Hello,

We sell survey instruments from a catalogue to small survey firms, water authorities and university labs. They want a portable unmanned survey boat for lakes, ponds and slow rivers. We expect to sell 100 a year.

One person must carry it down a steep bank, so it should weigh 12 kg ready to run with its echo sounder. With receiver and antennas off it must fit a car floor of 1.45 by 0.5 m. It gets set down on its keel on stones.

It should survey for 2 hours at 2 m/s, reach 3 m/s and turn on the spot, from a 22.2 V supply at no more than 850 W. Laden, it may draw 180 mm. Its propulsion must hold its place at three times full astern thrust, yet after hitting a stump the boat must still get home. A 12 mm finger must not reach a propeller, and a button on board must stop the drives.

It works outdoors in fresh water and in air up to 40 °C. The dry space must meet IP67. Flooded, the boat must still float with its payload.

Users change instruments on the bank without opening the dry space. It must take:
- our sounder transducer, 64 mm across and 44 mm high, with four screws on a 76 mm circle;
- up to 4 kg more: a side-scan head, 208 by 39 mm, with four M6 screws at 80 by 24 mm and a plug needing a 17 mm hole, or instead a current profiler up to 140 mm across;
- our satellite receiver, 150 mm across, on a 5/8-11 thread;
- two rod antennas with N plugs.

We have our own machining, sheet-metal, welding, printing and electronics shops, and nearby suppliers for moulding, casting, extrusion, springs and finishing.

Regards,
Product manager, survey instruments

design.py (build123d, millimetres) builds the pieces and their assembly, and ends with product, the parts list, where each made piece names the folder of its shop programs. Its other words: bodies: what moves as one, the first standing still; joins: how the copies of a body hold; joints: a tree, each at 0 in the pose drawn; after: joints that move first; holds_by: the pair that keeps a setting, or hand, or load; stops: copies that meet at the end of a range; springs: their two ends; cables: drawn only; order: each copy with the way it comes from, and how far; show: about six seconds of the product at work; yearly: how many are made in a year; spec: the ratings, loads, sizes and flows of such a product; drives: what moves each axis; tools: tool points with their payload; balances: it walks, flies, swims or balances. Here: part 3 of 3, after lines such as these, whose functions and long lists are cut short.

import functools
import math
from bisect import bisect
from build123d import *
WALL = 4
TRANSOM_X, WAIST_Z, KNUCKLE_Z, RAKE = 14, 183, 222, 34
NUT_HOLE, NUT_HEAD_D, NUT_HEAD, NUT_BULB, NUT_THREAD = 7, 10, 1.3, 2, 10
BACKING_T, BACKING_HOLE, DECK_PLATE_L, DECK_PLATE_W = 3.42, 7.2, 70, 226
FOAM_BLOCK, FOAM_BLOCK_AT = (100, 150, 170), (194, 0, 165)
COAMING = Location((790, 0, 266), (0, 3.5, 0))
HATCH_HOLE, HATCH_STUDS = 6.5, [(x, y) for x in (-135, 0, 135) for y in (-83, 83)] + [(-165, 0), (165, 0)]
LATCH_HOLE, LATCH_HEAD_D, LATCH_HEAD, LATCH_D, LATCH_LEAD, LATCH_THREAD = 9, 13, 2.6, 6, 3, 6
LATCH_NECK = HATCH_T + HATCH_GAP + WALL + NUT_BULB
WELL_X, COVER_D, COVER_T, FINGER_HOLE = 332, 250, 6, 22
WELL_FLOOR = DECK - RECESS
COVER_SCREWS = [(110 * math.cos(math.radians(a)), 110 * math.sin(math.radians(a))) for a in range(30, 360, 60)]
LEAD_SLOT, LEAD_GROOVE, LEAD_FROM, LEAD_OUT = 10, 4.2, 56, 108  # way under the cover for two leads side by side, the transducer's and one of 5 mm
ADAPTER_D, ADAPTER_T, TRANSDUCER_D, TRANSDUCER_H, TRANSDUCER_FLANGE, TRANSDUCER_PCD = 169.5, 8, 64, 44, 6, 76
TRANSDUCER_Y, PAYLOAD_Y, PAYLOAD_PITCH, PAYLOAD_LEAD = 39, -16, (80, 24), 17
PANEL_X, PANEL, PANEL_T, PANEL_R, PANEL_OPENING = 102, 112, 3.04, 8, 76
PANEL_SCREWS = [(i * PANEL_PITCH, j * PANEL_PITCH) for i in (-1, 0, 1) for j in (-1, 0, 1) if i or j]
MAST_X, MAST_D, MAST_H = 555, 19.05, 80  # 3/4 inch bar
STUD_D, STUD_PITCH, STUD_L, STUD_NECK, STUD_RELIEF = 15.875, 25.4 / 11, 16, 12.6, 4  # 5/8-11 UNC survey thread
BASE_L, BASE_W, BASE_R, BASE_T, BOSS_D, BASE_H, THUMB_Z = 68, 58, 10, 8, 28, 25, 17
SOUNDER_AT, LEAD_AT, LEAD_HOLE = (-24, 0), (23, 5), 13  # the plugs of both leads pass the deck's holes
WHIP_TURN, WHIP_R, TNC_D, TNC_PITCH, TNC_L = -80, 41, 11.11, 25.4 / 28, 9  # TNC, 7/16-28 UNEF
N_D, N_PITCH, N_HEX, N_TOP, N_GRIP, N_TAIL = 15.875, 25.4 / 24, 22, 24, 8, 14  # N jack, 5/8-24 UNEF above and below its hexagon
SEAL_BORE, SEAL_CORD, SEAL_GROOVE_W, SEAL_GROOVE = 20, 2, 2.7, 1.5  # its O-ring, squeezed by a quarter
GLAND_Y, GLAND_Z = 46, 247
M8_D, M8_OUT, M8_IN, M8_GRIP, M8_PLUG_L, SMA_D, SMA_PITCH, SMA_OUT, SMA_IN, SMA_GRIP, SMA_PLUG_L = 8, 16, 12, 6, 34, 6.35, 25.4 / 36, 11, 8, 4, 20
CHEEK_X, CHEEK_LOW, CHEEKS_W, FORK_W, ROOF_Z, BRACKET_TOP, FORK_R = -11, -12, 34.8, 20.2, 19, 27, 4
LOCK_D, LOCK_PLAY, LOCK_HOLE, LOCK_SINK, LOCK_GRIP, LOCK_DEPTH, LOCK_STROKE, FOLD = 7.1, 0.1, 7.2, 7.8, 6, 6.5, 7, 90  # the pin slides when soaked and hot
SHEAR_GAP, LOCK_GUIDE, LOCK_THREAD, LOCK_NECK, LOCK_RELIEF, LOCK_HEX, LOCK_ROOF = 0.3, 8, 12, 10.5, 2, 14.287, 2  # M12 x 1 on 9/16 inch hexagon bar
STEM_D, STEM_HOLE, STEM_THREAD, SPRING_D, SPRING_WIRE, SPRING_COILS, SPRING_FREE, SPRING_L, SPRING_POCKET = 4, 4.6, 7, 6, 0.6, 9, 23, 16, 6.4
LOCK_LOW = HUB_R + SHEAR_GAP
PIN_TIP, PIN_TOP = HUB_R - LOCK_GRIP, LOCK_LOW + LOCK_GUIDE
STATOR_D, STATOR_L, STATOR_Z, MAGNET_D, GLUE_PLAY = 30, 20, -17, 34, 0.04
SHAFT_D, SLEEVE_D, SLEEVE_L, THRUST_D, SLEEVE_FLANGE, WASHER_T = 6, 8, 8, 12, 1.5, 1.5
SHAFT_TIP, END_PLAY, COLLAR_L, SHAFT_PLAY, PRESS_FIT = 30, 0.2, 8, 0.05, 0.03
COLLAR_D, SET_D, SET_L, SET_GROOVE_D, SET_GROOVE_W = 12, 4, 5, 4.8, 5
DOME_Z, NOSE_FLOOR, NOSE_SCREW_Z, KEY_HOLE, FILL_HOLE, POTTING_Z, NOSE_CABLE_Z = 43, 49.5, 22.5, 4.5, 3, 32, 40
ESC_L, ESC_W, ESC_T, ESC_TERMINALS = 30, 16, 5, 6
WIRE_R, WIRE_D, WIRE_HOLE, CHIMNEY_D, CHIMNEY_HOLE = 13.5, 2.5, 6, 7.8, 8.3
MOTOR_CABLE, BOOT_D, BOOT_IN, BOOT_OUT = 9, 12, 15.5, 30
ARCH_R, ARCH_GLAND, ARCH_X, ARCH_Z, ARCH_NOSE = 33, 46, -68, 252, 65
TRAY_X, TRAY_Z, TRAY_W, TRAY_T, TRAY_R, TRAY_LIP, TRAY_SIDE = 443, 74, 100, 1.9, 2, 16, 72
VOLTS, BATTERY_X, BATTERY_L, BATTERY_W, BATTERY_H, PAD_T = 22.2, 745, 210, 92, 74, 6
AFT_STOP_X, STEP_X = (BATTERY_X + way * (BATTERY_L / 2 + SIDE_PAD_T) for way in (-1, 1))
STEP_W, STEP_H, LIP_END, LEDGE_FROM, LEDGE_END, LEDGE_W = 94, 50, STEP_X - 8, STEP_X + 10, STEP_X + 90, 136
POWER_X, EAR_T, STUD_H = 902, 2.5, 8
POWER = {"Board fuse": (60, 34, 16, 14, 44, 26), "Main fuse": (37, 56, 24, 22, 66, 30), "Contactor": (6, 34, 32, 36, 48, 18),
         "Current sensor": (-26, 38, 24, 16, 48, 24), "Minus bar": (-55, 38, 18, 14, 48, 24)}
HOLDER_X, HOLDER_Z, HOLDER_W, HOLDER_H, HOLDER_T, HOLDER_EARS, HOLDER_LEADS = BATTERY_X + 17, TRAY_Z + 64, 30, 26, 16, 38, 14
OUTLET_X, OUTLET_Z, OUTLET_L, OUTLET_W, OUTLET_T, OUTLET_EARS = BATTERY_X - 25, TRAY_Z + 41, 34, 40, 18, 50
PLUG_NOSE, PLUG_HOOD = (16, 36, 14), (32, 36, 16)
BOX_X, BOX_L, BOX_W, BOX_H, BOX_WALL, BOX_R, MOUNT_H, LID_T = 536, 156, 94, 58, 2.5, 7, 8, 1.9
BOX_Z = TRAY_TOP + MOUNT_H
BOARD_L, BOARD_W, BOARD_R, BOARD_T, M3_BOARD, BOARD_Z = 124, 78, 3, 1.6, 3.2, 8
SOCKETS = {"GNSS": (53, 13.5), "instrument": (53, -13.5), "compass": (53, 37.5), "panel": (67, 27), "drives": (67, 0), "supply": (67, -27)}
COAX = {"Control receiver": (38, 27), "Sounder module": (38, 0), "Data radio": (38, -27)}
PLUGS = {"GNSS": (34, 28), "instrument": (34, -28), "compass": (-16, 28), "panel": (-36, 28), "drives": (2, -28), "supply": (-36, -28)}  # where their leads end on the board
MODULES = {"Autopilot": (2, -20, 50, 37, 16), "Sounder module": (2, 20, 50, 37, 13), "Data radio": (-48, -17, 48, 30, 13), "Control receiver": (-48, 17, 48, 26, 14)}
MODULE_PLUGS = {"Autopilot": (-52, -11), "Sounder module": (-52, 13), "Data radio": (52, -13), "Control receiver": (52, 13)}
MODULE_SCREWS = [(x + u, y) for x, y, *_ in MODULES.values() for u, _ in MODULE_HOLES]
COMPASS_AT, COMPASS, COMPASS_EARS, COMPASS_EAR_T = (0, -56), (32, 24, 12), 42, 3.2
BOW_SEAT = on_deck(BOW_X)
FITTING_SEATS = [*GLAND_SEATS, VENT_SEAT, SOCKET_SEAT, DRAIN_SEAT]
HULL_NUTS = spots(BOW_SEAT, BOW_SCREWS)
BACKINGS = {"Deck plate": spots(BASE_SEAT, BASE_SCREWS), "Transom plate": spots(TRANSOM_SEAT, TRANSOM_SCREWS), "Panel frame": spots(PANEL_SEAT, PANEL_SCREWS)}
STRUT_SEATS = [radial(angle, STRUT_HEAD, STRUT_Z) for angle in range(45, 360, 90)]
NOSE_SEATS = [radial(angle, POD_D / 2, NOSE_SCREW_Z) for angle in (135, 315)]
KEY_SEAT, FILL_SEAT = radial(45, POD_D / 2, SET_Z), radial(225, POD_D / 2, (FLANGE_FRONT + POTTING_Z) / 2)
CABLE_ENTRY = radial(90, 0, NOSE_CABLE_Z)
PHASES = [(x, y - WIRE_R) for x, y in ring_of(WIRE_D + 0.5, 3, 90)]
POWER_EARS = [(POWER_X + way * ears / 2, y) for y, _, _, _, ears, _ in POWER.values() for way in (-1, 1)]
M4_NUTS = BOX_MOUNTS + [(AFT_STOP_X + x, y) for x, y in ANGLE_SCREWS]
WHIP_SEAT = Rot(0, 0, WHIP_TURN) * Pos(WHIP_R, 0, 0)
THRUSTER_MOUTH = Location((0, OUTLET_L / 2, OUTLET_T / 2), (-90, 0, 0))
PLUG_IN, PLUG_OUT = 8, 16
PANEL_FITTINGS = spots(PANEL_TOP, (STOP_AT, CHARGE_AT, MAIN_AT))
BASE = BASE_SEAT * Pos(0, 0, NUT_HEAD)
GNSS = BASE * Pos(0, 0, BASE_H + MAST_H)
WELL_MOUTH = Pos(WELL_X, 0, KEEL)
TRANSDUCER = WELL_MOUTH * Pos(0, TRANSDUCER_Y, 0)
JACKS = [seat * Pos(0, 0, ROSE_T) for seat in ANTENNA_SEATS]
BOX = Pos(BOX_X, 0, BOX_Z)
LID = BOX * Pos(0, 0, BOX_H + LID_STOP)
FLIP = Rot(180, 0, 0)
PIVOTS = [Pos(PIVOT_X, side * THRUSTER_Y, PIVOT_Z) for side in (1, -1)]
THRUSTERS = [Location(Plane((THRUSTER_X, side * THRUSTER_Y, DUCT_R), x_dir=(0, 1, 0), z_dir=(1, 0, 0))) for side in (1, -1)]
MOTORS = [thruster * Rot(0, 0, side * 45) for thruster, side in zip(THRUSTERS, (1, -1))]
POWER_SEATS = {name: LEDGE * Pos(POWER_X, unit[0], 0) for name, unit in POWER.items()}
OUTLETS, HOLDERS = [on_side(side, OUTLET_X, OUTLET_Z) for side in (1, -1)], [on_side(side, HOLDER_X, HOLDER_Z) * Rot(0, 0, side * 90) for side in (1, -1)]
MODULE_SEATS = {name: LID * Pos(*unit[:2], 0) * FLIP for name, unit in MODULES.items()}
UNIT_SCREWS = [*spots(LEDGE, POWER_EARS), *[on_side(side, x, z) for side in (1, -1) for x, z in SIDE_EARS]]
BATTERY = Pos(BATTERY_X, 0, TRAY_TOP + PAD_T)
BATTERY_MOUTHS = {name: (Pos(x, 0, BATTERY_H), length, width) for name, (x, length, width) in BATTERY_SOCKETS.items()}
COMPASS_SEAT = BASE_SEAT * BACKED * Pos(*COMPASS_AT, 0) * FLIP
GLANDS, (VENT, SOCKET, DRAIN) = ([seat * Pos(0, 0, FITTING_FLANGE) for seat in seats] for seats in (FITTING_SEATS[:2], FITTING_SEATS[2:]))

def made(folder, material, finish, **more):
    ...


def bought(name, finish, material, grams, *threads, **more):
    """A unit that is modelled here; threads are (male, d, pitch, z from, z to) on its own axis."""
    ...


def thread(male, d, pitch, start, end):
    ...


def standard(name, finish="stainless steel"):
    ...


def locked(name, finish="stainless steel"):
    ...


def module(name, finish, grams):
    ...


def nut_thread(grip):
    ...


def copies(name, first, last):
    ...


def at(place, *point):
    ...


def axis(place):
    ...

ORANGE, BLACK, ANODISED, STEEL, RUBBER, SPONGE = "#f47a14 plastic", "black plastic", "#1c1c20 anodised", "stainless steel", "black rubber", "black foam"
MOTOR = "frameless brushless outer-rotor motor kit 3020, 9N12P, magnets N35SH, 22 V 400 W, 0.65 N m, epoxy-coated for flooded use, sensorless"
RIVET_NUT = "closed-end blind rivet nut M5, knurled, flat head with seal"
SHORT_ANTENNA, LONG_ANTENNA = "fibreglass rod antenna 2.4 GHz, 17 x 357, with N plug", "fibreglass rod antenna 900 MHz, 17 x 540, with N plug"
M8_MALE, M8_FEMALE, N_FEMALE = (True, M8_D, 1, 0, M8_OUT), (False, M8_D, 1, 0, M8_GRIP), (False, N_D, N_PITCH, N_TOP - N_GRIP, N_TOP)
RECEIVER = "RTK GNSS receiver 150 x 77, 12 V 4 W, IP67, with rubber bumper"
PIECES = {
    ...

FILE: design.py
    "Deck plate": made("deck_plate", "aluminium 5052-H32", "aluminium"),
    "Panel frame": made("panel_frame", "aluminium 5052-H32", "aluminium"),
    "Buoyancy block": made("foam_block", "foam", "white foam"),
    "Well foot": made("well_foot", "HDPE", BLACK),
    "Well tube": made("well_tube", "HDPE", BLACK),
    "Well ring": made("well_ring", "HDPE", ORANGE),
    "Tray boss": made("tray_boss", "HDPE", "white plastic"),
    "Weld fitting": made("weld_fitting", "HDPE", ORANGE),
    "Hatch": made("hatch", "ASA", "white plastic"),
    "Hatch gasket": made("hatch_gasket", "foam", SPONGE),
    "Well cover": made("well_cover", "PVC", "#6f6c7c plastic"),
    "Cover gasket": made("cover_gasket", "foam", SPONGE),
    "Sounder pole": made("sounder_pole", "aluminium 6061-T6", "anodised aluminium"),
    "Transducer adapter": made("adapter", "HDPE", BLACK),
    "Aft panel": made("panel", "aluminium 5052-H32", "anodised aluminium"),
    "Panel gasket": made("panel_gasket", "foam", SPONGE),
    "Stern handle": made("stern_handle", "stainless steel 316", STEEL),
    "Bow plate": made("bow_plate", "stainless steel 316", STEEL),
    "Bow loop": made("bow_loop", "stainless steel 316", STEEL),

    "Mast gasket": made("mast_gasket", "foam", SPONGE),
    "Mast base": made("mast_base", "aluminium 6061-T6", ANODISED, threads=[thread(False, M8_D, 1, (x, y, BASE_T), (x, y, 0)) for x, y in (SOUNDER_AT, LEAD_AT)]),
    "Antenna flange": made("antenna_flange", "aluminium 6061-T6", "anodised aluminium"),
    "Mast": made("mast", "aluminium 6061-T6", "anodised aluminium", threads=[thread(True, STUD_D, STUD_PITCH, MAST_H + STUD_RELIEF, MAST_H + STUD_L)]),
    "Port bracket": made("port_bracket", "aluminium 6061-T6", ANODISED, threads=[thread(False, LOCK_THREAD, 1, BRACKET_TOP, ROOF_Z)]),
    "Starboard bracket": made("starboard_bracket", "aluminium 6061-T6", ANODISED, threads=[thread(False, LOCK_THREAD, 1, BRACKET_TOP, ROOF_Z)]),
    "Fold arm": made("fold_arm", "aluminium 6061-T6", ANODISED),
    "Lock sleeve": made("lock_sleeve", "aluminium 6061-T6", ANODISED, threads=[thread(True, LOCK_THREAD, 1, LOCK_LOW, BRACKET_TOP - LOCK_RELIEF)]),
    "Lock pin": made("lock_pin", "acetal (POM)", BLACK),
    "Lock spring": made("lock_spring", "stainless steel 304", STEEL),
    "Ventilation shield": made("shield", "aluminium 5052-H32", ANODISED),
    "Duct": made("duct", "PA6-GF30", BLACK),
    "Motor base": made("motor_base", "PA12", BLACK),
    "Bearing tube": made("bearing_tube", "aluminium 6061-T6", ANODISED),
    "Nose cone": made("nose_cone", "aluminium 6061-T6", ANODISED),
    "Port propeller": made("port_propeller", "PA12", "dark grey plastic"),
    "Starboard propeller": made("starboard_propeller", "PA12", "dark grey plastic"),
    "Rotor bell": made("rotor_bell", "stainless steel 430", STEEL),
    "Rotor shaft": made("rotor_shaft", "stainless steel 316", STEEL),
    "Tray": made("tray", "aluminium 5052-H32", "aluminium"),
    "Battery stop": made("battery_stop", "aluminium 5052-H32", "aluminium"),
    "Battery pad": made("battery_pad", "foam", SPONGE),
    "Side pad": made("side_pad", "foam", SPONGE),
    "Control box": made("control_box", "PA12", "light grey plastic"),
    "Lid gasket": made("lid_gasket", "foam", SPONGE),
    "Box lid": made("box_lid", "aluminium 5052-H32", ANODISED),
    "Heat sink": made("heat_sink", "aluminium 6063-T6", ANODISED),
    "Interface board": made("board", "FR4", "green plastic"),
    "Hull screw": locked("ISO7380 M5x16"),
    "Panel screw": locked("ISO7380 M5x20"),
    "Tray screw": locked("ISO7380 M5x12"),
    "Bracket screw": locked("ISO7380 M5x20"),
    "Mast screw": locked("ISO7380 M5x25"),
    "Cover screw": locked("ISO10642 M5x20"),
    "Pole screw": locked("ISO10642 M5x16", "blackened steel"),
    "Adapter screw": standard("TAPPING 2.9x13"),
    "Strut screw": standard("TAPPING 2.9x13"),
    "Handle nut": standard("ISO7040 M6"),
    "Pivot washer": standard("ISO7089 M6", "blackened steel"),
    "Pivot nut": standard("ISO7040 M6", "blackened steel"),
    "Shaft clip": standard("DIN6799 4"),
    "Stud clip": standard("DIN6799 4"),
    "Pad screw": locked("ISO4762 M4x20"),
    "Tube screw": locked("ISO7380 M3x12"),
    "Nose screw": locked("ISO10642 M3x8"),
    "Collar screw": locked("ISO4026 M4x5"),
    "Propeller screw": locked("ISO10642 M3x6"),
    "Unit screw": locked("ISO7380 M3x6"),
    "Box screw": locked("ISO7380 M3x6"),
    "Compass screw": standard("ISO7380 M3x6 with nylon patch"),  # liquid thread lock would crack the compass's polycarbonate
    "Module screw": locked("ISO7380 M3x10"),
    "Mount screw": locked("ISO7380 M4x6"),
    "Stop screw": locked("ISO7380 M4x8"),
    "Boss insert": {"bought": "INSERT M5x10"},
    "Payload insert": {"bought": "INSERT M6x8"},
    "Pad insert": {"bought": "INSERT M4x8"},
    "Box insert": {"bought": "INSERT M3x5"},
    "Clinch nut M4": {"bought": "CLINCH M4"},
    "Clinch nut M3": {"bought": "CLINCH M3"},
    "Cable gland": {"bought": "GLAND M16", "finish": BLACK},
    "Antenna O-ring": {"bought": f"ORING {SEAL_BORE}x{SEAL_CORD}", "finish": RUBBER, "material": "rubber EPDM"},
    "Buoyancy rod": bought("closed-cell polyethylene foam rod 90 x 650, 30 g a litre", "white foam", "foam", 124),
    "Potting": bought("two-part heat-conducting polyurethane potting resin for pouring", BLACK, "polyurethane resin", 19),
    "Rivet nut": bought(f"{RIVET_NUT}, grip 3 to 5.5", STEEL, "stainless steel 316", 3.5, nut_thread(WALL), set=True),
    "Long rivet nut": bought(f"{RIVET_NUT}, grip 5.5 to 8", STEEL, "stainless steel 316", 4, nut_thread(WALL + BACKING_T), set=True),
    "Hatch receptacle": bought("closed-end blind-rivet receptacle for a fast-lead stud, ribbed, with seal", "nickel", "brass C260", 8,
                               (False, LATCH_D, LATCH_LEAD, -WALL - NUT_BULB, -WALL - NUT_BULB - LATCH_THREAD - 2), set=True),
    "Hatch stud": bought("captive fast-lead panel stud, 6 mm, two turns, flat head with coin slot", "white paint", "stainless steel 316", 4,
                         (True, LATCH_D, LATCH_LEAD, -LATCH_NECK, -LATCH_NECK - LATCH_THREAD)),
    "Sealing nut": bought("sealing nut M6 whose rubber insert seals face and thread", "blackened steel", "stainless steel 316", 2.5, (False, 6, 1, 0, 5.2)),
    "Lock nut M16": bought("gland lock nut M16 x 1.5", BLACK, "PA6", 1, (False, 16, 1.5, 0, 4)),
    "Lock nut M12": bought("gland lock nut M12 x 1.5", BLACK, "PA6", 1, (False, 12, 1.5, 0, 4)),
    "Vent": bought("membrane vent M16 x 1.5 with seal, IP68", STEEL, "stainless steel 316", 20, (True, 16, 1.5, 0, -10)),
    "Instrument socket": bought("capped keyed socket M12 for an M16 x 1.5 hole, 4 pins, with seal and lead, IP68", BLACK, "PA6", 10, (True, 16, 1.5, 0, -12)),
    "Drain plug": bought("screw plug M16 x 1.5 with seal", BLACK, "PA6", 3, (True, 16, 1.5, 0, -10)),
    "Stop button": bought("latching stop button 16 mm, normally closed, 24 V 3 A, with seal, IP67", BLACK, "PA6", 16, (True, 16, 1.5, 0, -14)),
    "Charge socket": bought("flush keyed charge socket 16 mm with flat cap, 2 sunk contacts, 10 A, with seal, IP68", BLACK, "stainless steel 316", 16, (True, 16, 1.5, 0, -14)),
    "Main switch": bought("sealed toggle switch 12 mm, 24 V 10 A, IP67", STEEL, "stainless steel 316", 20, (True, 12, 1.5, 0, -12)),
    "Thumb screw": bought("thumb screw M5 x 16 with knob", BLACK, "stainless steel 316", 5, (True, 5, 0.8, 0, 16)),
    "Sounder socket": bought("keyed rear-mounted socket M8 x 1, 3 pins, with seal and lead, IP67", STEEL, "stainless steel 316", 6, M8_MALE),
    "Sounder plug": bought("keyed cable plug M8 x 1, 3 pins, IP67", BLACK, "brass C360", 14, M8_FEMALE),
    "GNSS socket": bought("keyed rear-mounted socket M8 x 1, 5 pins, with seal and lead, IP67", STEEL, "stainless steel 316", 6, M8_MALE),
    "GNSS plug": bought("keyed cable plug M8 x 1, 5 pins, IP67", BLACK, "TPU", 6, M8_FEMALE),
    "Box socket": bought("keyed rear-mounted socket M8 x 1 with seal and lead, IP67, one each of 5, 6, 4 (D-coded), 4, 8 and 3 pins", "nickel", "brass C360", 6, M8_MALE),
    "Box plug": bought("keyed cable plug M8 x 1, IP67, one each of 5, 6, 4 (D-coded), 4, 8 and 3 pins", BLACK, "TPU", 6, M8_FEMALE),
    "Socket nut": bought("socket nut M8 x 1, 10 across flats", "nickel", "brass C360", 1, (False, M8_D, 1, 0, 3)),
    "Coax socket": bought("SMA bulkhead jack with seal and U.FL lead", "gold", "brass C360", 3, (True, SMA_D, SMA_PITCH, 0, SMA_OUT)),
    "Coax plug": bought("SMA cable plug", "gold", "brass C360", 3, (False, SMA_D, SMA_PITCH, 0, SMA_GRIP)),
    "Coax nut": bought("SMA bulkhead nut 1/4-36", "gold", "brass C360", 0.5, (False, SMA_D, SMA_PITCH, 0, 2)),
    "GNSS receiver": bought(RECEIVER, "white plastic", "PC", 560, (False, STUD_D, STUD_PITCH, 0, STUD_L + 2), (True, TNC_D, TNC_PITCH, at(WHIP_SEAT), at(WHIP_SEAT, 0, 0, -TNC_L))),
    "GNSS bumper": bought(RECEIVER, "#1f3f8f rubber", "TPU", 15),
    "Whip antenna": bought("UHF whip antenna 450 MHz with swivel elbow and TNC plug", RUBBER, "TPU", 30, (False, TNC_D, TNC_PITCH, -2, -TNC_L)),
    "Antenna foot": bought("N bulkhead jack 5/8-24, 22 across flats, with a seal in the groove of its hexagon, lead and thread lock, IP67", "chrome", "brass C360", 35, (True, N_D, N_PITCH, 0, -N_TAIL), (True, N_D, N_PITCH, 12, N_TOP)),
    "Short ferrule": bought(SHORT_ANTENNA, "chrome", "aluminium 6061-T6", 25, N_FEMALE),
    "Long ferrule": bought(LONG_ANTENNA, "chrome", "aluminium 6061-T6", 25, N_FEMALE),
    "Short antenna": bought(SHORT_ANTENNA, "#33363a plastic", "glass fibre", 55),
    "Long antenna": bought(LONG_ANTENNA, "#33363a plastic", "glass fibre", 85),
    "Transducer": bought("potted echo sounder transducer 200 kHz, 8 degrees, with lead", BLACK, "TPU", 230),
    "Pivot bush": bought("flanged plain bush 8 x 10 x 8, bore E10 once pressed into H7", "white plastic", "acetal (POM)", 0.5),
    "Pivot bolt": bought("shoulder screw ISO 7379 8 x 35, M6", "blackened steel", "stainless steel 316", 20, (True, 6, 1, -35, -46)),
    "Lock knob": bought("knob 16 mm with a self-locking M4 thread", BLACK, "PA6", 2, (False, STEM_D, 0.7, 0, STEM_THREAD + 1)),
    "Sleeve bearing": bought("flanged carbon sleeve bearing for wet-rotor pumps, 6 x 8 x 9.5, with water grooves, for 10 m/s and 10 MPa m/s", "dark grey plastic", "carbon graphite", 0.5),
    "Thrust washer": bought("lapped ceramic thrust washer for wet-rotor pumps, 6 x 12 x 1.5", "white plastic", "alumina", 0.5),
    "Motor stator": bought(MOTOR, "copper", "electrical steel M270-35A", 85),
    "Motor magnet ring": bought(MOTOR, "dark grey paint", "neodymium", 23),
    "Shaft collar": bought("set collar DIN 705 A 6, 6 x 12 x 8, tapped M4", STEEL, "stainless steel 316", 5, (False, SET_D, 0.7, (COLLAR_D / 2, 0, COLLAR_L / 2), (SHAFT_D / 2, 0, COLLAR_L / 2))),
    "Speed controller": bought("reversible brushless speed controller 6S 40 A, bare board 30 x 16 with capacitor, limits current and temperature", "green plastic", "FR4", 10),
    "Cable boot": bought("bend-relief sleeve for a 9 mm cable", RUBBER, "rubber CR", 1),
    "Main fuse": bought("MIDI fuse 60 A 32 V in its covered holder, M5 studs 30 apart", BLACK, "PA6", 40),
    "Board fuse": bought("mini blade fuse 5 A 32 V in its covered holder", BLACK, "PA6", 12),
    "Thruster fuse": bought("mini blade fuse 30 A 32 V in its covered holder", BLACK, "PA6", 18),
    "Contactor": bought("sealed power relay 80 A, coil 24 V 2 W, with terminal boots", BLACK, "PA6", 60),
    "Current sensor": bought("Hall current sensor 100 A for the plus lead, with terminal boots", "#204080 plastic", "PA6", 30),
    "Minus bar": bought("insulated bus bar 100 A, two M5 studs with terminal boots", BLACK, "PA6", 25),
    "Thruster socket": bought("sealed keyed flange socket, 2 x 40 A and 2 signal pins", BLACK, "PA6", 24),
    "Thruster plug": bought("sealed keyed plug, 2 x 40 A and 2 signal pins, with crimp contacts that click in", BLACK, "PA6", 22),
    "Battery": bought("lithium polymer battery 22.2 V 20 Ah 15 C, 12 milliohm, with protection board and thermistor, XT90 socket and fused one-way XT30 charge socket", "#2858b8 plastic", "PVC", 2500),
    "Battery plug": bought("keyed plug XT90, 90 A", "yellow plastic", "PA6", 8),
    "Charge plug": bought("keyed plug XT30, 15 A", "yellow plastic", "PA6", 1),
    "Battery strap": bought("hook-and-loop strap 25 mm", "black fabric", "fabric", 8),
    "Rubber mount": bought("rubber bobbin mount 10 x 8, M4 male and female", RUBBER, "rubber NR", 3, (True, 4, 0.7, 0, -6), (False, 4, 0.7, MOUNT_H, MOUNT_H - 4)),
    "Compass": bought("potted three-axis compass module, I2C, 5 V 0.05 W, with lead", BLACK, "PC", 12),
    "Autopilot": module("autopilot with inertial unit and a port for an outside compass, 5 V 2.5 W", "dark grey paint", 45),
    "Sounder module": module("echo sounder module 200 kHz, 12 V 3 W, with a U.FL socket on top", "#204080 paint", 35),
    "Data radio": module("data radio 900 MHz, 5 V 3 W, with a U.FL antenna socket on top", "aluminium", 20),
    "Control receiver": module("control receiver 2.4 GHz, 5 V 0.5 W, with a U.FL antenna socket on top", "black paint", 18),
}

SIDES = (("port", 1, 1), ("starboard", 2, -1))


def arm_copies(k):
    return [f"{name}-{k}" for name in ("Fold arm", "Ventilation shield", "Duct", "Motor base", "Bearing tube", "Nose cone", "Speed controller", "Potting", "Cable boot", "Motor stator")] + [
        copy for name, n in (("Pivot bush", 2), ("Pad screw", 4), ("Pad insert", 4), ("Strut screw", 4), ("Tube screw", 2), ("Nose screw", 2), ("Sleeve bearing", 2))
        for copy in share(name, n, k)]


def rotor_copies(side, k):
    return [f"{name}-{k}" for name in ("Motor magnet ring", "Rotor bell", "Rotor shaft", "Shaft clip", "Shaft collar", "Collar screw")] + [
        f"{side.title()} propeller-1", *share("Propeller screw", 2, k), *share("Thrust washer", 2, k)]


def share(name, count, k):
    """The copies that belong to thruster k."""
    return copies(name, count * (k - 1) + 1, count * k)


# ---------------------------------------------------------------- order of assembly
UP, DOWN, FORE, AFT, PORT, STARBOARD = [0, 0, 1], [0, 0, -1], [1, 0, 0], [-1, 0, 0], [0, 1, 0], [0, -1, 0]


def put(names, way=None, travel=30, **more):
    return {"put": [names] if isinstance(names, str) else names, **({"from": way, "travel": travel} if way else {}), **more}


def thruster_steps(side, k):
    frame, motor, sleeves, washers, bushes = THRUSTERS[k - 1], MOTORS[k - 1], share("Sleeve bearing", 2, k), share("Thrust washer", 2, k), share("Pivot bush", 2, k)
    return [
        {"group": f"{side} rotor", "steps": [
            put(f"Rotor bell-{k}"), put(f"Rotor shaft-{k}", FORE, 40), put(f"Shaft clip-{k}", STARBOARD, 10), put(washers[1], FORE, 60), put(f"Motor magnet ring-{k}", FORE, 55),
            put(f"{side.title()} propeller-1", AFT, 40), put(share("Propeller screw", 2, k), AFT, 10)]},
        {"group": f"{side} nose", "steps": [put(f"Nose cone-{k}"), put(f"Speed controller-{k}", AFT, 40), put(f"Cable boot-{k}", axis(motor * CABLE_ENTRY), 15)]},
        {"group": f"{side} motor", "steps": [
            put(f"Bearing tube-{k}"), put(sleeves[0], FORE, 25), put(sleeves[1], AFT, 15), put(f"Motor base-{k}", AFT, 55), put(share("Tube screw", 2, k), AFT, 45),
            put(f"Motor stator-{k}", AFT), put(f"@{side} rotor", AFT, 60), put(washers[0], FORE, 15), put(f"Shaft collar-{k}", FORE, 15),
            put(f"Collar screw-{k}", axis(motor * KEY_SEAT), 45), put(f"@{side} nose", FORE, 20),
            *[put(name, axis(motor * seat), 30) for name, seat in zip(share("Nose screw", 2, k), NOSE_SEATS)], put(f"Potting-{k}", in_place="poured")]},
        {"group": f"{side} arm", "steps": [put(f"Fold arm-{k}"), put(bushes[0], PORT, 10), put(bushes[1], STARBOARD, 10)]},
        {"group": f"{side} thruster", "steps": [
            put(f"Duct-{k}"), put(share("Pad insert", 4, k), UP, 10), put(f"@{side} motor", FORE, 55),
            *[put(name, axis(frame * seat), 20) for name, seat in zip(share("Strut screw", 4, k), STRUT_SEATS)],
            put(f"Ventilation shield-{k}", UP, 10), put(f"@{side} arm", UP), put(share("Pad screw", 4, k), UP, 75)]},
        {"group": f"{side} lock", "steps": [put(f"Lock sleeve-{k}"), put(f"Lock spring-{k}", DOWN), put(f"Lock pin-{k}", DOWN, 40), put(f"Lock knob-{k}", UP, 10)]},
        put(f"{side.title()} bracket-1", AFT), put(share("Bracket screw", 3, k), AFT, 55), put(f"@{side} thruster", AFT, 60),
        put(f"Pivot bolt-{k}", PORT, 50), put(f"Pivot washer-{k}", STARBOARD, 15), put(f"Pivot nut-{k}", STARBOARD, 15),
        put(f"@{side} lock", path=[[0, 0, 17], [-40, 0, 0]])]


def under_deck(names):
    """Plugs come down through the hatch, aft under the deck and onto their sockets."""
    return put(names, path=[[0, 0, 12], [100, 0, 0], [0, 0, 120]])


TRAY_TILT, LATCHES, SIDE_NUTS, ROUND_PLUGS = 21, len(HATCH_STUDS), len(POWER_EARS) + 1, len(SOCKETS)
# Leads are no steps of their own, simplified. Those in the control box are plugged to board and modules on the bench, with the lid lying beside it,
# and the tray is wired on the bench too. Each deck fitting brings its own lead, whose plug passes its hole and is drawn to the hatch.
# A thruster's cable is potted into its nose; its crimped contacts pass the gland, are drawn along the bilge by a cord laid in with the foam, and are then clicked into their plug
ORDER = [
    put("Hull-1"), put("Transom plate-1", path=[[WELL_X - TRANSOM_X, 0, 0], [0, 0, 190]]), put(copies("Long rivet nut", 5, 10), AFT, 40),
    put("Panel frame-1", path=[[0, 0, -20], [WELL_X - PANEL_X, 0, 0], [0, 0, 50]]), put(copies("Long rivet nut", 11, 18), UP),
    {"group": "deck plate", "steps": [put("Deck plate-1"), put("Compass-1", DOWN, 20), put(copies("Compass screw", 1, 2), DOWN, 20)]},
    put("@deck plate", path=[[0, 0, -20], [WELL_X - MAST_X, 0, 0], [0, 0, 60]]), put(copies("Long rivet nut", 1, 4), UP), put(copies("Tray boss", 1, 4), UP, 230),
    put("Well foot-1", UP, 225),
    # Each rod slides down through the hatch, and is rolled up into its knuckle
    *[put(f"Buoyancy rod-{k}", turn={"at": [500, 30 * way, 349], "axis": [1, 0.33 * way, 0.03], "angle": -61 * way}, path=[[60, 20 * way, 0], [700, 50 * way, 225]]) for _, k, way in SIDES],
    put("Buoyancy block-1", path=[[WELL_X - FOAM_BLOCK_AT[0], 0, 0], [0, 0, 210]]),
    put("Well tube-1", UP, 225), put("Well ring-1", UP, 15), put(copies("Boss insert", 1, 4), UP, 220),
    put(copies("Weld fitting", 1, 2), axis(GLANDS[0])), put(copies("Weld fitting", 3, 4), UP), put("Weld fitting-5", AFT),
    put(copies("Hatch receptacle", 1, LATCHES), axis(COAMING)), put(copies("Rivet nut", 5, 10), UP), put(copies("Rivet nut", 1, 4), axis(BOW_SEAT)),
    {"group": "lid", "steps": [
        put("Box lid-1"), put(copies("Box socket", 1, ROUND_PLUGS) + copies("Coax socket", 1, 3), DOWN, 20), put(copies("Socket nut", 1, ROUND_PLUGS) + copies("Coax nut", 1, 3), UP, 20),
        put("Heat sink-1", UP, 20), put([f"{name}-1" for name in MODULES], DOWN), put(copies("Module screw", 1, len(MODULE_SCREWS)), UP, 40)]},
    {"group": "control box", "steps": [
        put("Control box-1"), put(copies("Box insert", 1, 8), UP, 80), put("Interface board-1", UP, 75), put(copies("Box screw", 1, 4), UP, 65),
        put("Lid gasket-1", UP, 10), put("@lid", UP, 25), put(copies("Box screw", 5, 8), UP, 40)]},
    {"group": "tray", "steps": [
        put("Tray-1"), put(copies("Clinch nut M4", 1, 6), DOWN, 10), put(copies("Clinch nut M3", 1, SIDE_NUTS - 1), DOWN, 55),
        *[put(copies("Clinch nut M3", SIDE_NUTS + 4 * k - 4, SIDE_NUTS + 4 * k - 1), path=[[0, -10 * way, 0], [0, 0, 65]]) for _, k, way in SIDES],
        put([f"{name}-1" for name in POWER], UP, 60), put(copies("Unit screw", 1, SIDE_NUTS - 1), UP, 60),
        *[put(names, [0, way, 0]) for _, k, way in SIDES for names in ([f"Thruster fuse-{k}", f"Thruster socket-{k}"], copies("Unit screw", SIDE_NUTS + 4 * k - 4, SIDE_NUTS + 4 * k - 1))],
        put("Battery stop-1", UP, 60), put(copies("Stop screw", 1, 2), UP, 60),
        *[put(f"Side pad-{k + 1}", path=[way, [0, 0, 100]]) for k, way in enumerate(([0, -10, 0], [0, 10, 0], [10, 0, 0], [-10, 0, 0]))],
        put(copies("Rubber mount", 1, 4), UP, 60), put("@control box", UP, 60), put(copies("Mount screw", 1, 4), UP, 100)]},
    put("@tray", [math.cos(math.radians(TRAY_TILT)), 0, math.sin(math.radians(TRAY_TILT))], 620, turn={"at": [TRAY_X, 0, TRAY_Z], "axis": PORT, "angle": -TRAY_TILT}),
    put(copies("Tray screw", 1, 4), UP, 220), put("Battery pad-1", UP, 220),
    put(copies("Cable gland", 1, 2), axis(GLANDS[0])), put("Drain plug-1", AFT),
    *[step for _, k, _ in SIDES for step in (
        {"group": f"antenna flange {k}", "steps": [put(f"Antenna flange-{k}"), put(f"Antenna O-ring-{k}", DOWN, 10)]}, put(f"@antenna flange {k}", UP, 10))],
    put(["Vent-1", "Instrument socket-1", *copies("Antenna foot", 1, 2)], UP),
    *thruster_steps("starboard", 2), *thruster_steps("port", 1), put(copies("Thruster plug", 1, 2), path=[[-20, 0, 0], [0, 0, 190]]),
    {"group": "handle", "steps": [put("Stern handle-1"), put(copies("Sealing nut", 1, 2), DOWN, 20)]},
    {"group": "panel", "steps": [
        put("Aft panel-1"), put(["Stop button-1", "Charge socket-1", "Main switch-1"], UP, 60), put([*copies("Lock nut M16", 1, 2), "Lock nut M12-1"], DOWN, 35),
        put("@handle", UP, 40), put(copies("Handle nut", 1, 2), DOWN, 35)]},
    put("Panel gasket-1", UP, 10), put("@panel", UP, 40), put(copies("Panel screw", 1, len(PANEL_SCREWS)), UP, 55),
    {"group": "bow fitting", "steps": [put("Bow plate-1"), put("Bow loop-1", axis(BOW_SEAT), 10)]},
    put("@bow fitting", axis(BOW_SEAT)), put(copies("Hull screw", 1, 4), axis(BOW_SEAT), 45),
    {"group": "mast base", "steps": [put("Mast base-1"), put(["Sounder socket-1", "GNSS socket-1"], DOWN, 20)]},
    put("Mast gasket-1", UP, 10), put("@mast base", UP), put(copies("Mast screw", 1, 4), UP, 45),
    under_deck(copies("Coax plug", 1, 3)), under_deck(copies("Box plug", 1, 3)), under_deck(copies("Box plug", 4, 6)), put(["Sounder plug-1", "GNSS plug-1"], UP),
    {"group": "receiver", "steps": [put(["GNSS receiver-1", "GNSS bumper-1"]), put("Mast-1", DOWN), put("Whip antenna-1", DOWN, 10)]},
    put("@receiver", UP, 80), put("Thumb screw-1", STARBOARD, 20), put(["Short ferrule-1", "Short antenna-1"], UP, 20), put(["Long ferrule-1", "Long antenna-1"], UP, 20),
    {"group": "sounder", "steps": [
        put("Transducer adapter-1"), put(copies("Payload insert", 1, 4), UP, 15), put("Transducer-1", UP, 15), put(copies("Adapter screw", 1, 4), UP, 50), put(copies("Sounder pole", 1, 3), UP, 50),
        put(copies("Pole screw", 4, 6), DOWN, 20), put("Well cover-1", UP, 10), put(copies("Pole screw", 1, 3), UP, 20)]},
    put("Cover gasket-1", UP, 15), put("@sounder", UP, 220), put(copies("Cover screw", 1, 6), UP),
    put("Battery-1", UP, 210), put(copies("Battery strap", 1, 2), in_place="tied"), put(["Battery plug-1", "Charge plug-1"], UP, 140),
    {"group": "hatch", "steps": [
        put("Hatch-1"), put(copies("Hatch stud", 1, LATCHES), axis(COAMING), 25),
        *[put([f"Stud clip-{k + 1}" for k, (x, _) in enumerate(HATCH_STUDS) if (x < 0) == (way > 0)], list(Plane(COAMING).x_dir * way), 10) for way in (1, -1)],
        put("Hatch gasket-1", axis(COAMING * FLIP), 30)]},
    put("@hatch", axis(COAMING), 40),
]

JOINS = [
    # Polyethylene to itself: the well's foot, pipe and ring with filler rod, a hot-air root under an extruded cap, each seam spark tested; bosses and fittings by spin welds.
    # The bow loop is TIG welded from below.
    ["Well foot-1", "Hull-1", "weld"], ["Well tube-1", "Well foot-1", "weld"], ["Well tube-1", "Well ring-1", "weld"], ["Well ring-1", "Hull-1", "weld"], ["Bow loop-1", "Bow plate-1", "weld"],
    *[[name, "Hull-1", "weld"] for name in copies("Tray boss", 1, 4) + copies("Weld fitting", 1, len(FITTING_SEATS))],
    # The brass inserts are knurled and melted in
    *[[f"Boss insert-{k}", f"Tray boss-{k}", "press"] for k in range(1, 5)], *[[name, "Control box-1", "press"] for name in copies("Box insert", 1, 8)],
    *[[name, f"Duct-{k}", "press"] for _, k, _ in SIDES for name in share("Pad insert", 4, k)], *[[name, "Transducer adapter-1", "press"] for name in copies("Payload insert", 1, 4)],
    # Rivet nuts and receptacles are pulled until they bulge behind the wall, and the clinch nuts squeezed into the sheet
    *[[f"Rivet nut-{k}", "Hull-1" if k <= len(HULL_NUTS) else "Well ring-1", "crimp"] for k in range(1, len(HULL_NUTS + COVER_SCREWS) + 1)],
    *[[f"Long rivet nut-{k}", other, "crimp"] for k, backing in enumerate((name for name, seats in BACKINGS.items() for _ in seats), 1) for other in ("Hull-1", f"{backing}-1")],
    *[[name, "Hull-1", "crimp"] for name in copies("Hatch receptacle", 1, LATCHES)],
    *[[name, "Tray-1", "press"] for name in copies("Clinch nut M4", 1, len(M4_NUTS)) + copies("Clinch nut M3", 1, len(UNIT_SCREWS))],
    # Pads and the hatch's gasket stick by double-sided tape
    ["Hatch gasket-1", "Hatch-1", "glue"], ["Side pad-3", "Battery stop-1", "glue"],
    *[[name, "Tray-1", "glue"] for name in ("Battery pad-1", "Side pad-1", "Side pad-2", "Side pad-4")],
    # The flat plugs hold by their sprung contacts and are pulled by hand, and the straps close by hook and loop
    ["Battery plug-1", "Battery-1", "press"], ["Charge plug-1", "Battery-1", "press"], *[[f"Thruster plug-{k}", f"Thruster socket-{k}", "press"] for _, k, _ in SIDES],
    *[[name, other, "tie"] for name in copies("Battery strap", 1, 2) for other in ("Battery-1", "Tray-1")],
    *[[f"{size} antenna-1", f"{size} ferrule-1", "glue"] for size in ("Short", "Long")],  # by their maker
    # Bushes and sleeves are also shut in by their flanges, and the bell by its shoulder and clip
    *[join for _, k, _ in SIDES for join in (
        *[[name, f"Fold arm-{k}", "press"] for name in share("Pivot bush", 2, k)],
        *[[name, f"Bearing tube-{k}", "press"] for name in share("Sleeve bearing", 2, k)], [f"Motor stator-{k}", f"Bearing tube-{k}", "glue"],
        *[[name, f"{carrier}-{k}", "glue"] for name, carrier in zip(share("Thrust washer", 2, k), ("Shaft collar", "Rotor bell"))],
        *[[f"{name}-{k}", f"Nose cone-{k}", "glue"] for name in ("Speed controller", "Potting", "Cable boot")],
        [f"Motor magnet ring-{k}", f"Rotor bell-{k}", "glue"], [f"Rotor shaft-{k}", f"Rotor bell-{k}", "press"])],
]


# ---------------------------------------------------------------- cables
def cable(d, colour, *corners, bend=0, moving=("hull", 0)):
    """A cable along straight runs with a bend at each corner (a fourth number is its radius); moving = (body, n) puts its last n points on that body."""
    points, radii = [Vector(*p[:3]) for p in corners], [p[3] if len(p) > 3 else bend or 3.2 * d for p in corners]
    ways = [(b - a).normalized() for a, b in zip(points, points[1:])]
    through = [(points[0], ways[0])]
    for corner, radius, u, v in zip(points[1:], radii[1:], ways, ways[1:]):
        back = radius * math.tan(math.radians(u.get_angle(v)) / 2)
        through += [(corner - u * back, u), (corner + v * back, v)]
    through.append((points[-1], ways[-1]))
    body, count = moving
    return {"d": d, "finish": f"{colour} rubber",
            "through": [[body if k >= len(through) - count else "hull", [round(c, 2) for c in p], [round(c, 3) for c in w]] for k, (p, w) in enumerate(through)]}


def past_well(side, y, z):
    """Aft along one side of the well, under the foam."""
    return [(WELL_X + 70, side * y, z), (WELL_X - 120, side * y, z)]


def rising_to(end, z):
    return [(end[0], end[1], z), end]


def bridge(a, b, z, *between):
    """From a up to a height, across, and to b."""
    return [a, (*a[:2], z), *between, *rising_to(b, z)]


def past_battery(side, z):
    """Forward between the battery and the foam, so that the battery lifts out freely."""
    return [(AFT_STOP_X, side * 62, z), (LEDGE_FROM, side * 62, z)]


def on_unit(name, x, y=0, lift=0):
    return at(POWER_SEATS[name], x, y, POWER[name][3] + lift)


def studs(name):
    """A unit's aft and forward terminal."""
    return [on_unit(name, way * POWER[name][5] / 2, 0, STUD_H * (name != "Board fuse")) for way in (-1, 1)]


def from_plug(name, shift=0):
    x, y = SOCKETS[name]
    return at(LID, x, y + shift, M8_OUT - M8_GRIP + M8_PLUG_L)


def from_battery(name, y=0):
    return at(BATTERY * BATTERY_MOUTHS[name][0], 0, y, PLUG_OUT)


def to_board(start, place, z):
    """Down from the lid or a module, across at a height in the box, and down to a plug on the board."""
    return bridge(start, at(BOX, *place, BOARD_Z + BOARD_T), BOX_Z + z)


def to_panel(z, end):
    """From the control box down to the port bilge, aft under the foam, and up behind the stern block."""
    return [(450, 74, z), *past_well(1, 96, z), (160, 96, z + 18), (105, 94, z + 40), (100, 60, 190), *rising_to(end, 222)]


def thruster_cables(side, k, way):
    """The branch from the ledge to one thruster's socket, its cable to the nose, and the windings' leads."""
    socket, motor, gland, on_arm = OUTLETS[k - 1], MOTORS[k - 1], GLANDS[k - 1], f"{side} arm"
    fuse_out, fuse_in = (at(HOLDERS[k - 1], -way * lead * HOLDER_LEADS / 2, -HOLDER_H / 2, HOLDER_T / 2) for lead in (-1, 1))
    plus, minus = (at(socket, way * down, -OUTLET_L / 2, HOLDER_T / 2) for down in (3, 10))
    plug_end, high = at(socket * THRUSTER_MOUTH, 0, 0, PLUG_HOOD[0]), 196 + 14 * way
    arch = [at(gland, 0, 0, ARCH_GLAND), (ARCH_X, way * GLAND_Y, ARCH_Z), at(motor * CABLE_ENTRY, 0, 0, ARCH_NOSE)]
    return [
        *[cable(3.5, colour, start, (*start[:2], z), (LEDGE_FROM, lead[1], z), (STEP_X - 25, *lead[1:]), *ends)
          for colour, start, z, lead, ends in (("red", PLUS_BUS, high, plus, rising_to(fuse_in, plus[2])), ("black", MINUS_BUS, high - 6, minus, [minus]))],
        cable(3.5, "red", fuse_out, (*fuse_out[:2], plus[2]), plus),
        cable(2.5, "white", *bridge(from_plug("drives", way), at(socket, -way * OUTLET_W / 2, -11, 11), 204, (AFT_STOP_X, way * 62, 204))),
        cable(MOTOR_CABLE, "black", plug_end, (470, *plug_end[1:]), *past_well(way, 104, 119), (112, way * 101, 135), at(gland, 0, 0, -55),
              *[(*corner, ARCH_R) for corner in arch], at(motor * CABLE_ENTRY, 0, 0, ESC_TERMINALS), bend=27.5, moving=(on_arm, 3)),
        *[cable(WIRE_D, colour, at(motor, *place, NOSE_FLOOR - ESC_T), at(motor, *place, STATOR_Z + STATOR_L + 3), moving=(on_arm, 2))
          for colour, place in zip(("blue", "green", "white"), PHASES)]]


(TAP_OUT, TAP_IN), (FUSE_IN, FUSE_OUT), (RELAY_IN, RELAY_OUT), (PLUS_IN, PLUS_BUS), (MINUS_IN, MINUS_BUS) = map(studs, POWER)
GROOVE_Y, GROOVE_Z, PLUG_TOP = LEAD_SLOT / 4, WELL_FLOOR + NUT_HEAD + LEAD_GROOVE / 2, at(BASE, *SOUNDER_AT, M8_OUT - M8_GRIP + 50)
COAX_OUT = {name: at(LID, *place, SMA_OUT - SMA_GRIP + SMA_PLUG_L) for name, place in COAX.items()}
COAX_IN = {name: at(seat, 15, 0, MODULES[name][4]) for name, seat in MODULE_SEATS.items()}

# Rails:  22.2 V battery, 38 A rated and 58 A peak: XT90 - 60 A fuse - contactor - current sensor, and the minus bar (6 mm2)
#         22.2 V to each thruster, 18 A rated and 28 A peak: 30 A fuse - socket - 9 mm cable (2 x 4 mm2 and a signal pair) through a transom gland
#         22.2 V electronics, 2 A: from behind the main fuse through the 5 A board fuse to the board (supply), its resettable 3 A fuse and the main switch (panel)
#         12 V, 2 A from the board: GNSS receiver, sounder module, and through a resettable fuse of its own the instrument socket
#         5 V, 2 A from the board: autopilot, data radio, control receiver, current sensor, compass, and the 3.3 V of the RS-232 transceiver and the stop latch
#         25.2 V charger, 5 A: from the panel's socket to the battery's charge socket, which gives no current back
# Port and starboard motor: own 40 A speed controller in its nose, on the windings' own leads; sensorless, no brake; pulse and ground from the autopilot (drives)
# Stop button (panel): in series with the contactor's coil (drives), which the board's transistor switches; it cuts both drives. It also clears the board's latch and
#         tells the autopilot, which disarms; after its release the coil stays off until the arming output has gone low and, on the operator's command, high again
# Compass: I2C to the autopilot through the board (compass)
# Transducer: lead under the well cover to the plug on the mast base, then coax to the sounder module
# GNSS receiver and instrument socket: RS-232 to the board (GNSS, instrument). Antennas: coax to the data radio and the control receiver
CABLES = [
    cable(5.5, "red", *bridge(from_battery("power", 5), FUSE_IN, 192)), cable(5.5, "black", *bridge(from_battery("power", -5), MINUS_IN, 192)),
    cable(5.5, "red", *bridge(FUSE_OUT, RELAY_IN, 188)), cable(5.5, "red", *bridge(RELAY_OUT, PLUS_IN, 188)), cable(2.5, "red", *bridge(FUSE_OUT, TAP_IN, 166)),
    *[each for side in SIDES for each in thruster_cables(*side)],
    cable(1.8, "red", *bridge(from_plug("supply", 1), TAP_OUT, 222, *past_battery(1, 222))),
    cable(1.8, "black", *bridge(from_plug("supply", -1), MINUS_BUS, 210, *past_battery(-1, 210))),
    cable(2.5, "grey", *bridge(from_plug("drives"), on_unit("Contactor", 0, -12), 217, *past_battery(-1, 217))),
    cable(2.5, "grey", *bridge(from_plug("drives"), on_unit("Current sensor", 0, -8), 221, *past_battery(-1, 221))),
    cable(3, "grey", *bridge(from_plug("instrument"), at(SOCKET, 0, 0, -12), 222)),
    *[cable(3, "grey", from_plug("panel", way), (*from_plug("panel", way)[:2], z + 100), (570, 74, z + 100), (510, 74, z), *to_panel(z, at(seat, 0, 0, depth)))
      for seat, depth, way, z in ((PANEL_FITTINGS[2], -24, -1.5, 104), (PANEL_FITTINGS[0], -30, 1.5, 100))],
    cable(4, "grey", from_battery("charge"), (*from_battery("charge")[:2], 192), (620, 70, 192), (510, 80, 108), *to_panel(108, at(PANEL_FITTINGS[1], 0, 0, -24))),
    cable(3, "grey", *bridge(from_plug("compass"), at(COMPASS_SEAT, 0, 0, COMPASS[2]), 234)),
    cable(3.5, "black", from_plug("GNSS"), (*from_plug("GNSS")[:2], 215), *rising_to(at(BASE, *LEAD_AT, -M8_IN), 245)),
    cable(3.5, "black", at(BASE, *LEAD_AT, M8_OUT - M8_GRIP + M8_PLUG_L), at(GNSS, *LEAD_AT, -14)),
    *[cable(2.5, "black", *bridge(COAX_OUT[name], end, 245)) for name, end in (
        ("Sounder module", at(BASE, *SOUNDER_AT, -M8_IN)), ("Control receiver", at(JACKS[0], 0, 0, -N_TAIL)), ("Data radio", at(JACKS[1], 0, 0, -N_TAIL)))],
    cable(3.5, "black", at(TRANSDUCER, 20, 0, TRANSDUCER_H), at(TRANSDUCER, 20, 0, 80), *[(WELL_X + LEAD_FROM + 6, GROOVE_Y, z) for z in (215, GROOVE_Z)],
          (WELL_X + 121, GROOVE_Y, GROOVE_Z), (WELL_X + 125, GROOVE_Y, 363, 45), (PLUG_TOP[0], 0, 363, 29), PLUG_TOP, bend=12),
    *[cable(2.5, "grey", *to_board(at(LID, *place, -M8_IN), PLUGS[name], 30 + 3 * (place[1] > 20))) for name, place in SOCKETS.items()],
    *[cable(1.4, "grey", *bridge(at(LID, *place, -SMA_IN), COAX_IN[name], BOX_Z + 41)) for name, place in COAX.items()],
    *[cable(1.4, colour, *to_board(at(MODULE_SEATS[name], -15, -shift, MODULES[name][4]), (x, y + shift), 36 + 2 * (x > 0)))
      for name, (x, y) in MODULE_PLUGS.items() for colour, shift in (("red", -2), ("white", 0), ("black", 2))],
]

product = {
    "name": "Portable unmanned survey boat",
    "yearly": 100,
    "pieces": PIECES,
    "bodies": {"hull": ["Hull-1"], **{name: members for side, k, _ in SIDES for name, members in (
        (f"{side} arm", arm_copies(k)), (f"{side} rotor", rotor_copies(side, k)), (f"{side} pin", [f"Lock pin-{k}", f"Lock knob-{k}"]))}},
    "joins": JOINS,
    "joints": [joint for side, k, _ in SIDES for joint in (
        {"name": f"{side} lock", "type": "slide", "on": "hull", "moves": f"{side} pin", "at": at(PIVOTS[k - 1], 0, 0, BRACKET_TOP), "axis": UP,
         "range": [0, LOCK_STROKE]},
        {"name": f"{side} fold", "type": "hinge", "on": "hull", "moves": f"{side} arm", "at": at(PIVOTS[k - 1]), "axis": PORT,
         "range": [0, FOLD], "after": {f"{side} lock": LOCK_STROKE}, "holds_by": [f"Lock pin-{k}", f"Fold arm-{k}"]},
        {"name": f"{side} propeller", "type": "hinge", "on": f"{side} arm", "moves": f"{side} rotor", "at": at(THRUSTERS[k - 1]), "axis": FORE})],
    "stops": [{"joint": f"{side} {joint}", "at": end, "between": between} for side, k, _ in SIDES for joint, end, between in (
        ("fold", 0, [f"Fold arm-{k}", f"{side.title()} bracket-1"]), ("fold", FOLD, [f"Fold arm-{k}", f"{side.title()} bracket-1"]),
        ("lock", 0, [f"Lock knob-{k}", f"Lock sleeve-{k}"]), ("lock", LOCK_STROKE, [f"Lock pin-{k}", f"Lock sleeve-{k}"]))],
    "springs": [{"copy": f"Lock spring-{k}", "from": [f"{side} pin", at(PIVOTS[k - 1], 0, 0, PIN_TOP)], "to": ["hull", at(PIVOTS[k - 1], 0, 0, PIN_TOP + SPRING_L)]} for side, k, _ in SIDES],
    "drives": [{"joint": f"{side} propeller", "by": [f"Motor stator-{k}", f"Motor magnet ring-{k}"], "rated": 0.65, "peak": 1.0, "speed": 30000} for side, k, _ in SIDES],
    "tools": [{"on": "Transducer adapter-1", "at": at(WELL_MOUTH, 0, PAYLOAD_Y, 0), "payload_kg": 4}],
    "balances": True,  # it floats
    "cables": CABLES,
    "order": ORDER,
    "show": [{"move": {"port propeller": -1080, "starboard propeller": 1080}, "seconds": 2, "steady": True},
             {"move": {"port propeller": -1800, "starboard propeller": 360}, "seconds": 1.2, "steady": True},
             {"move": {"port lock": LOCK_STROKE, "starboard lock": LOCK_STROKE}, "seconds": 0.4},
             {"move": {"port fold": FOLD, "starboard fold": FOLD}, "seconds": 2},
             {"move": {"port lock": 0, "starboard lock": 0}, "seconds": 0.4}],
    # 850 W is full thrust, for half an hour, in which the battery warms by 13 K; 2 hours is at 2 m/s. IP67 is the dry hull's: well and motors run flooded
    "spec": {"grams": 12000, "volts": VOLTS, "watts": 850, "ip": 67, "run_hours": 2, "use": "boat, outdoor, fresh water",
             "loads": [{"joint": f"{side} fold", "newton_metres": 20} for side, _, _ in SIDES]},  # what the lock holds, three times full astern
}
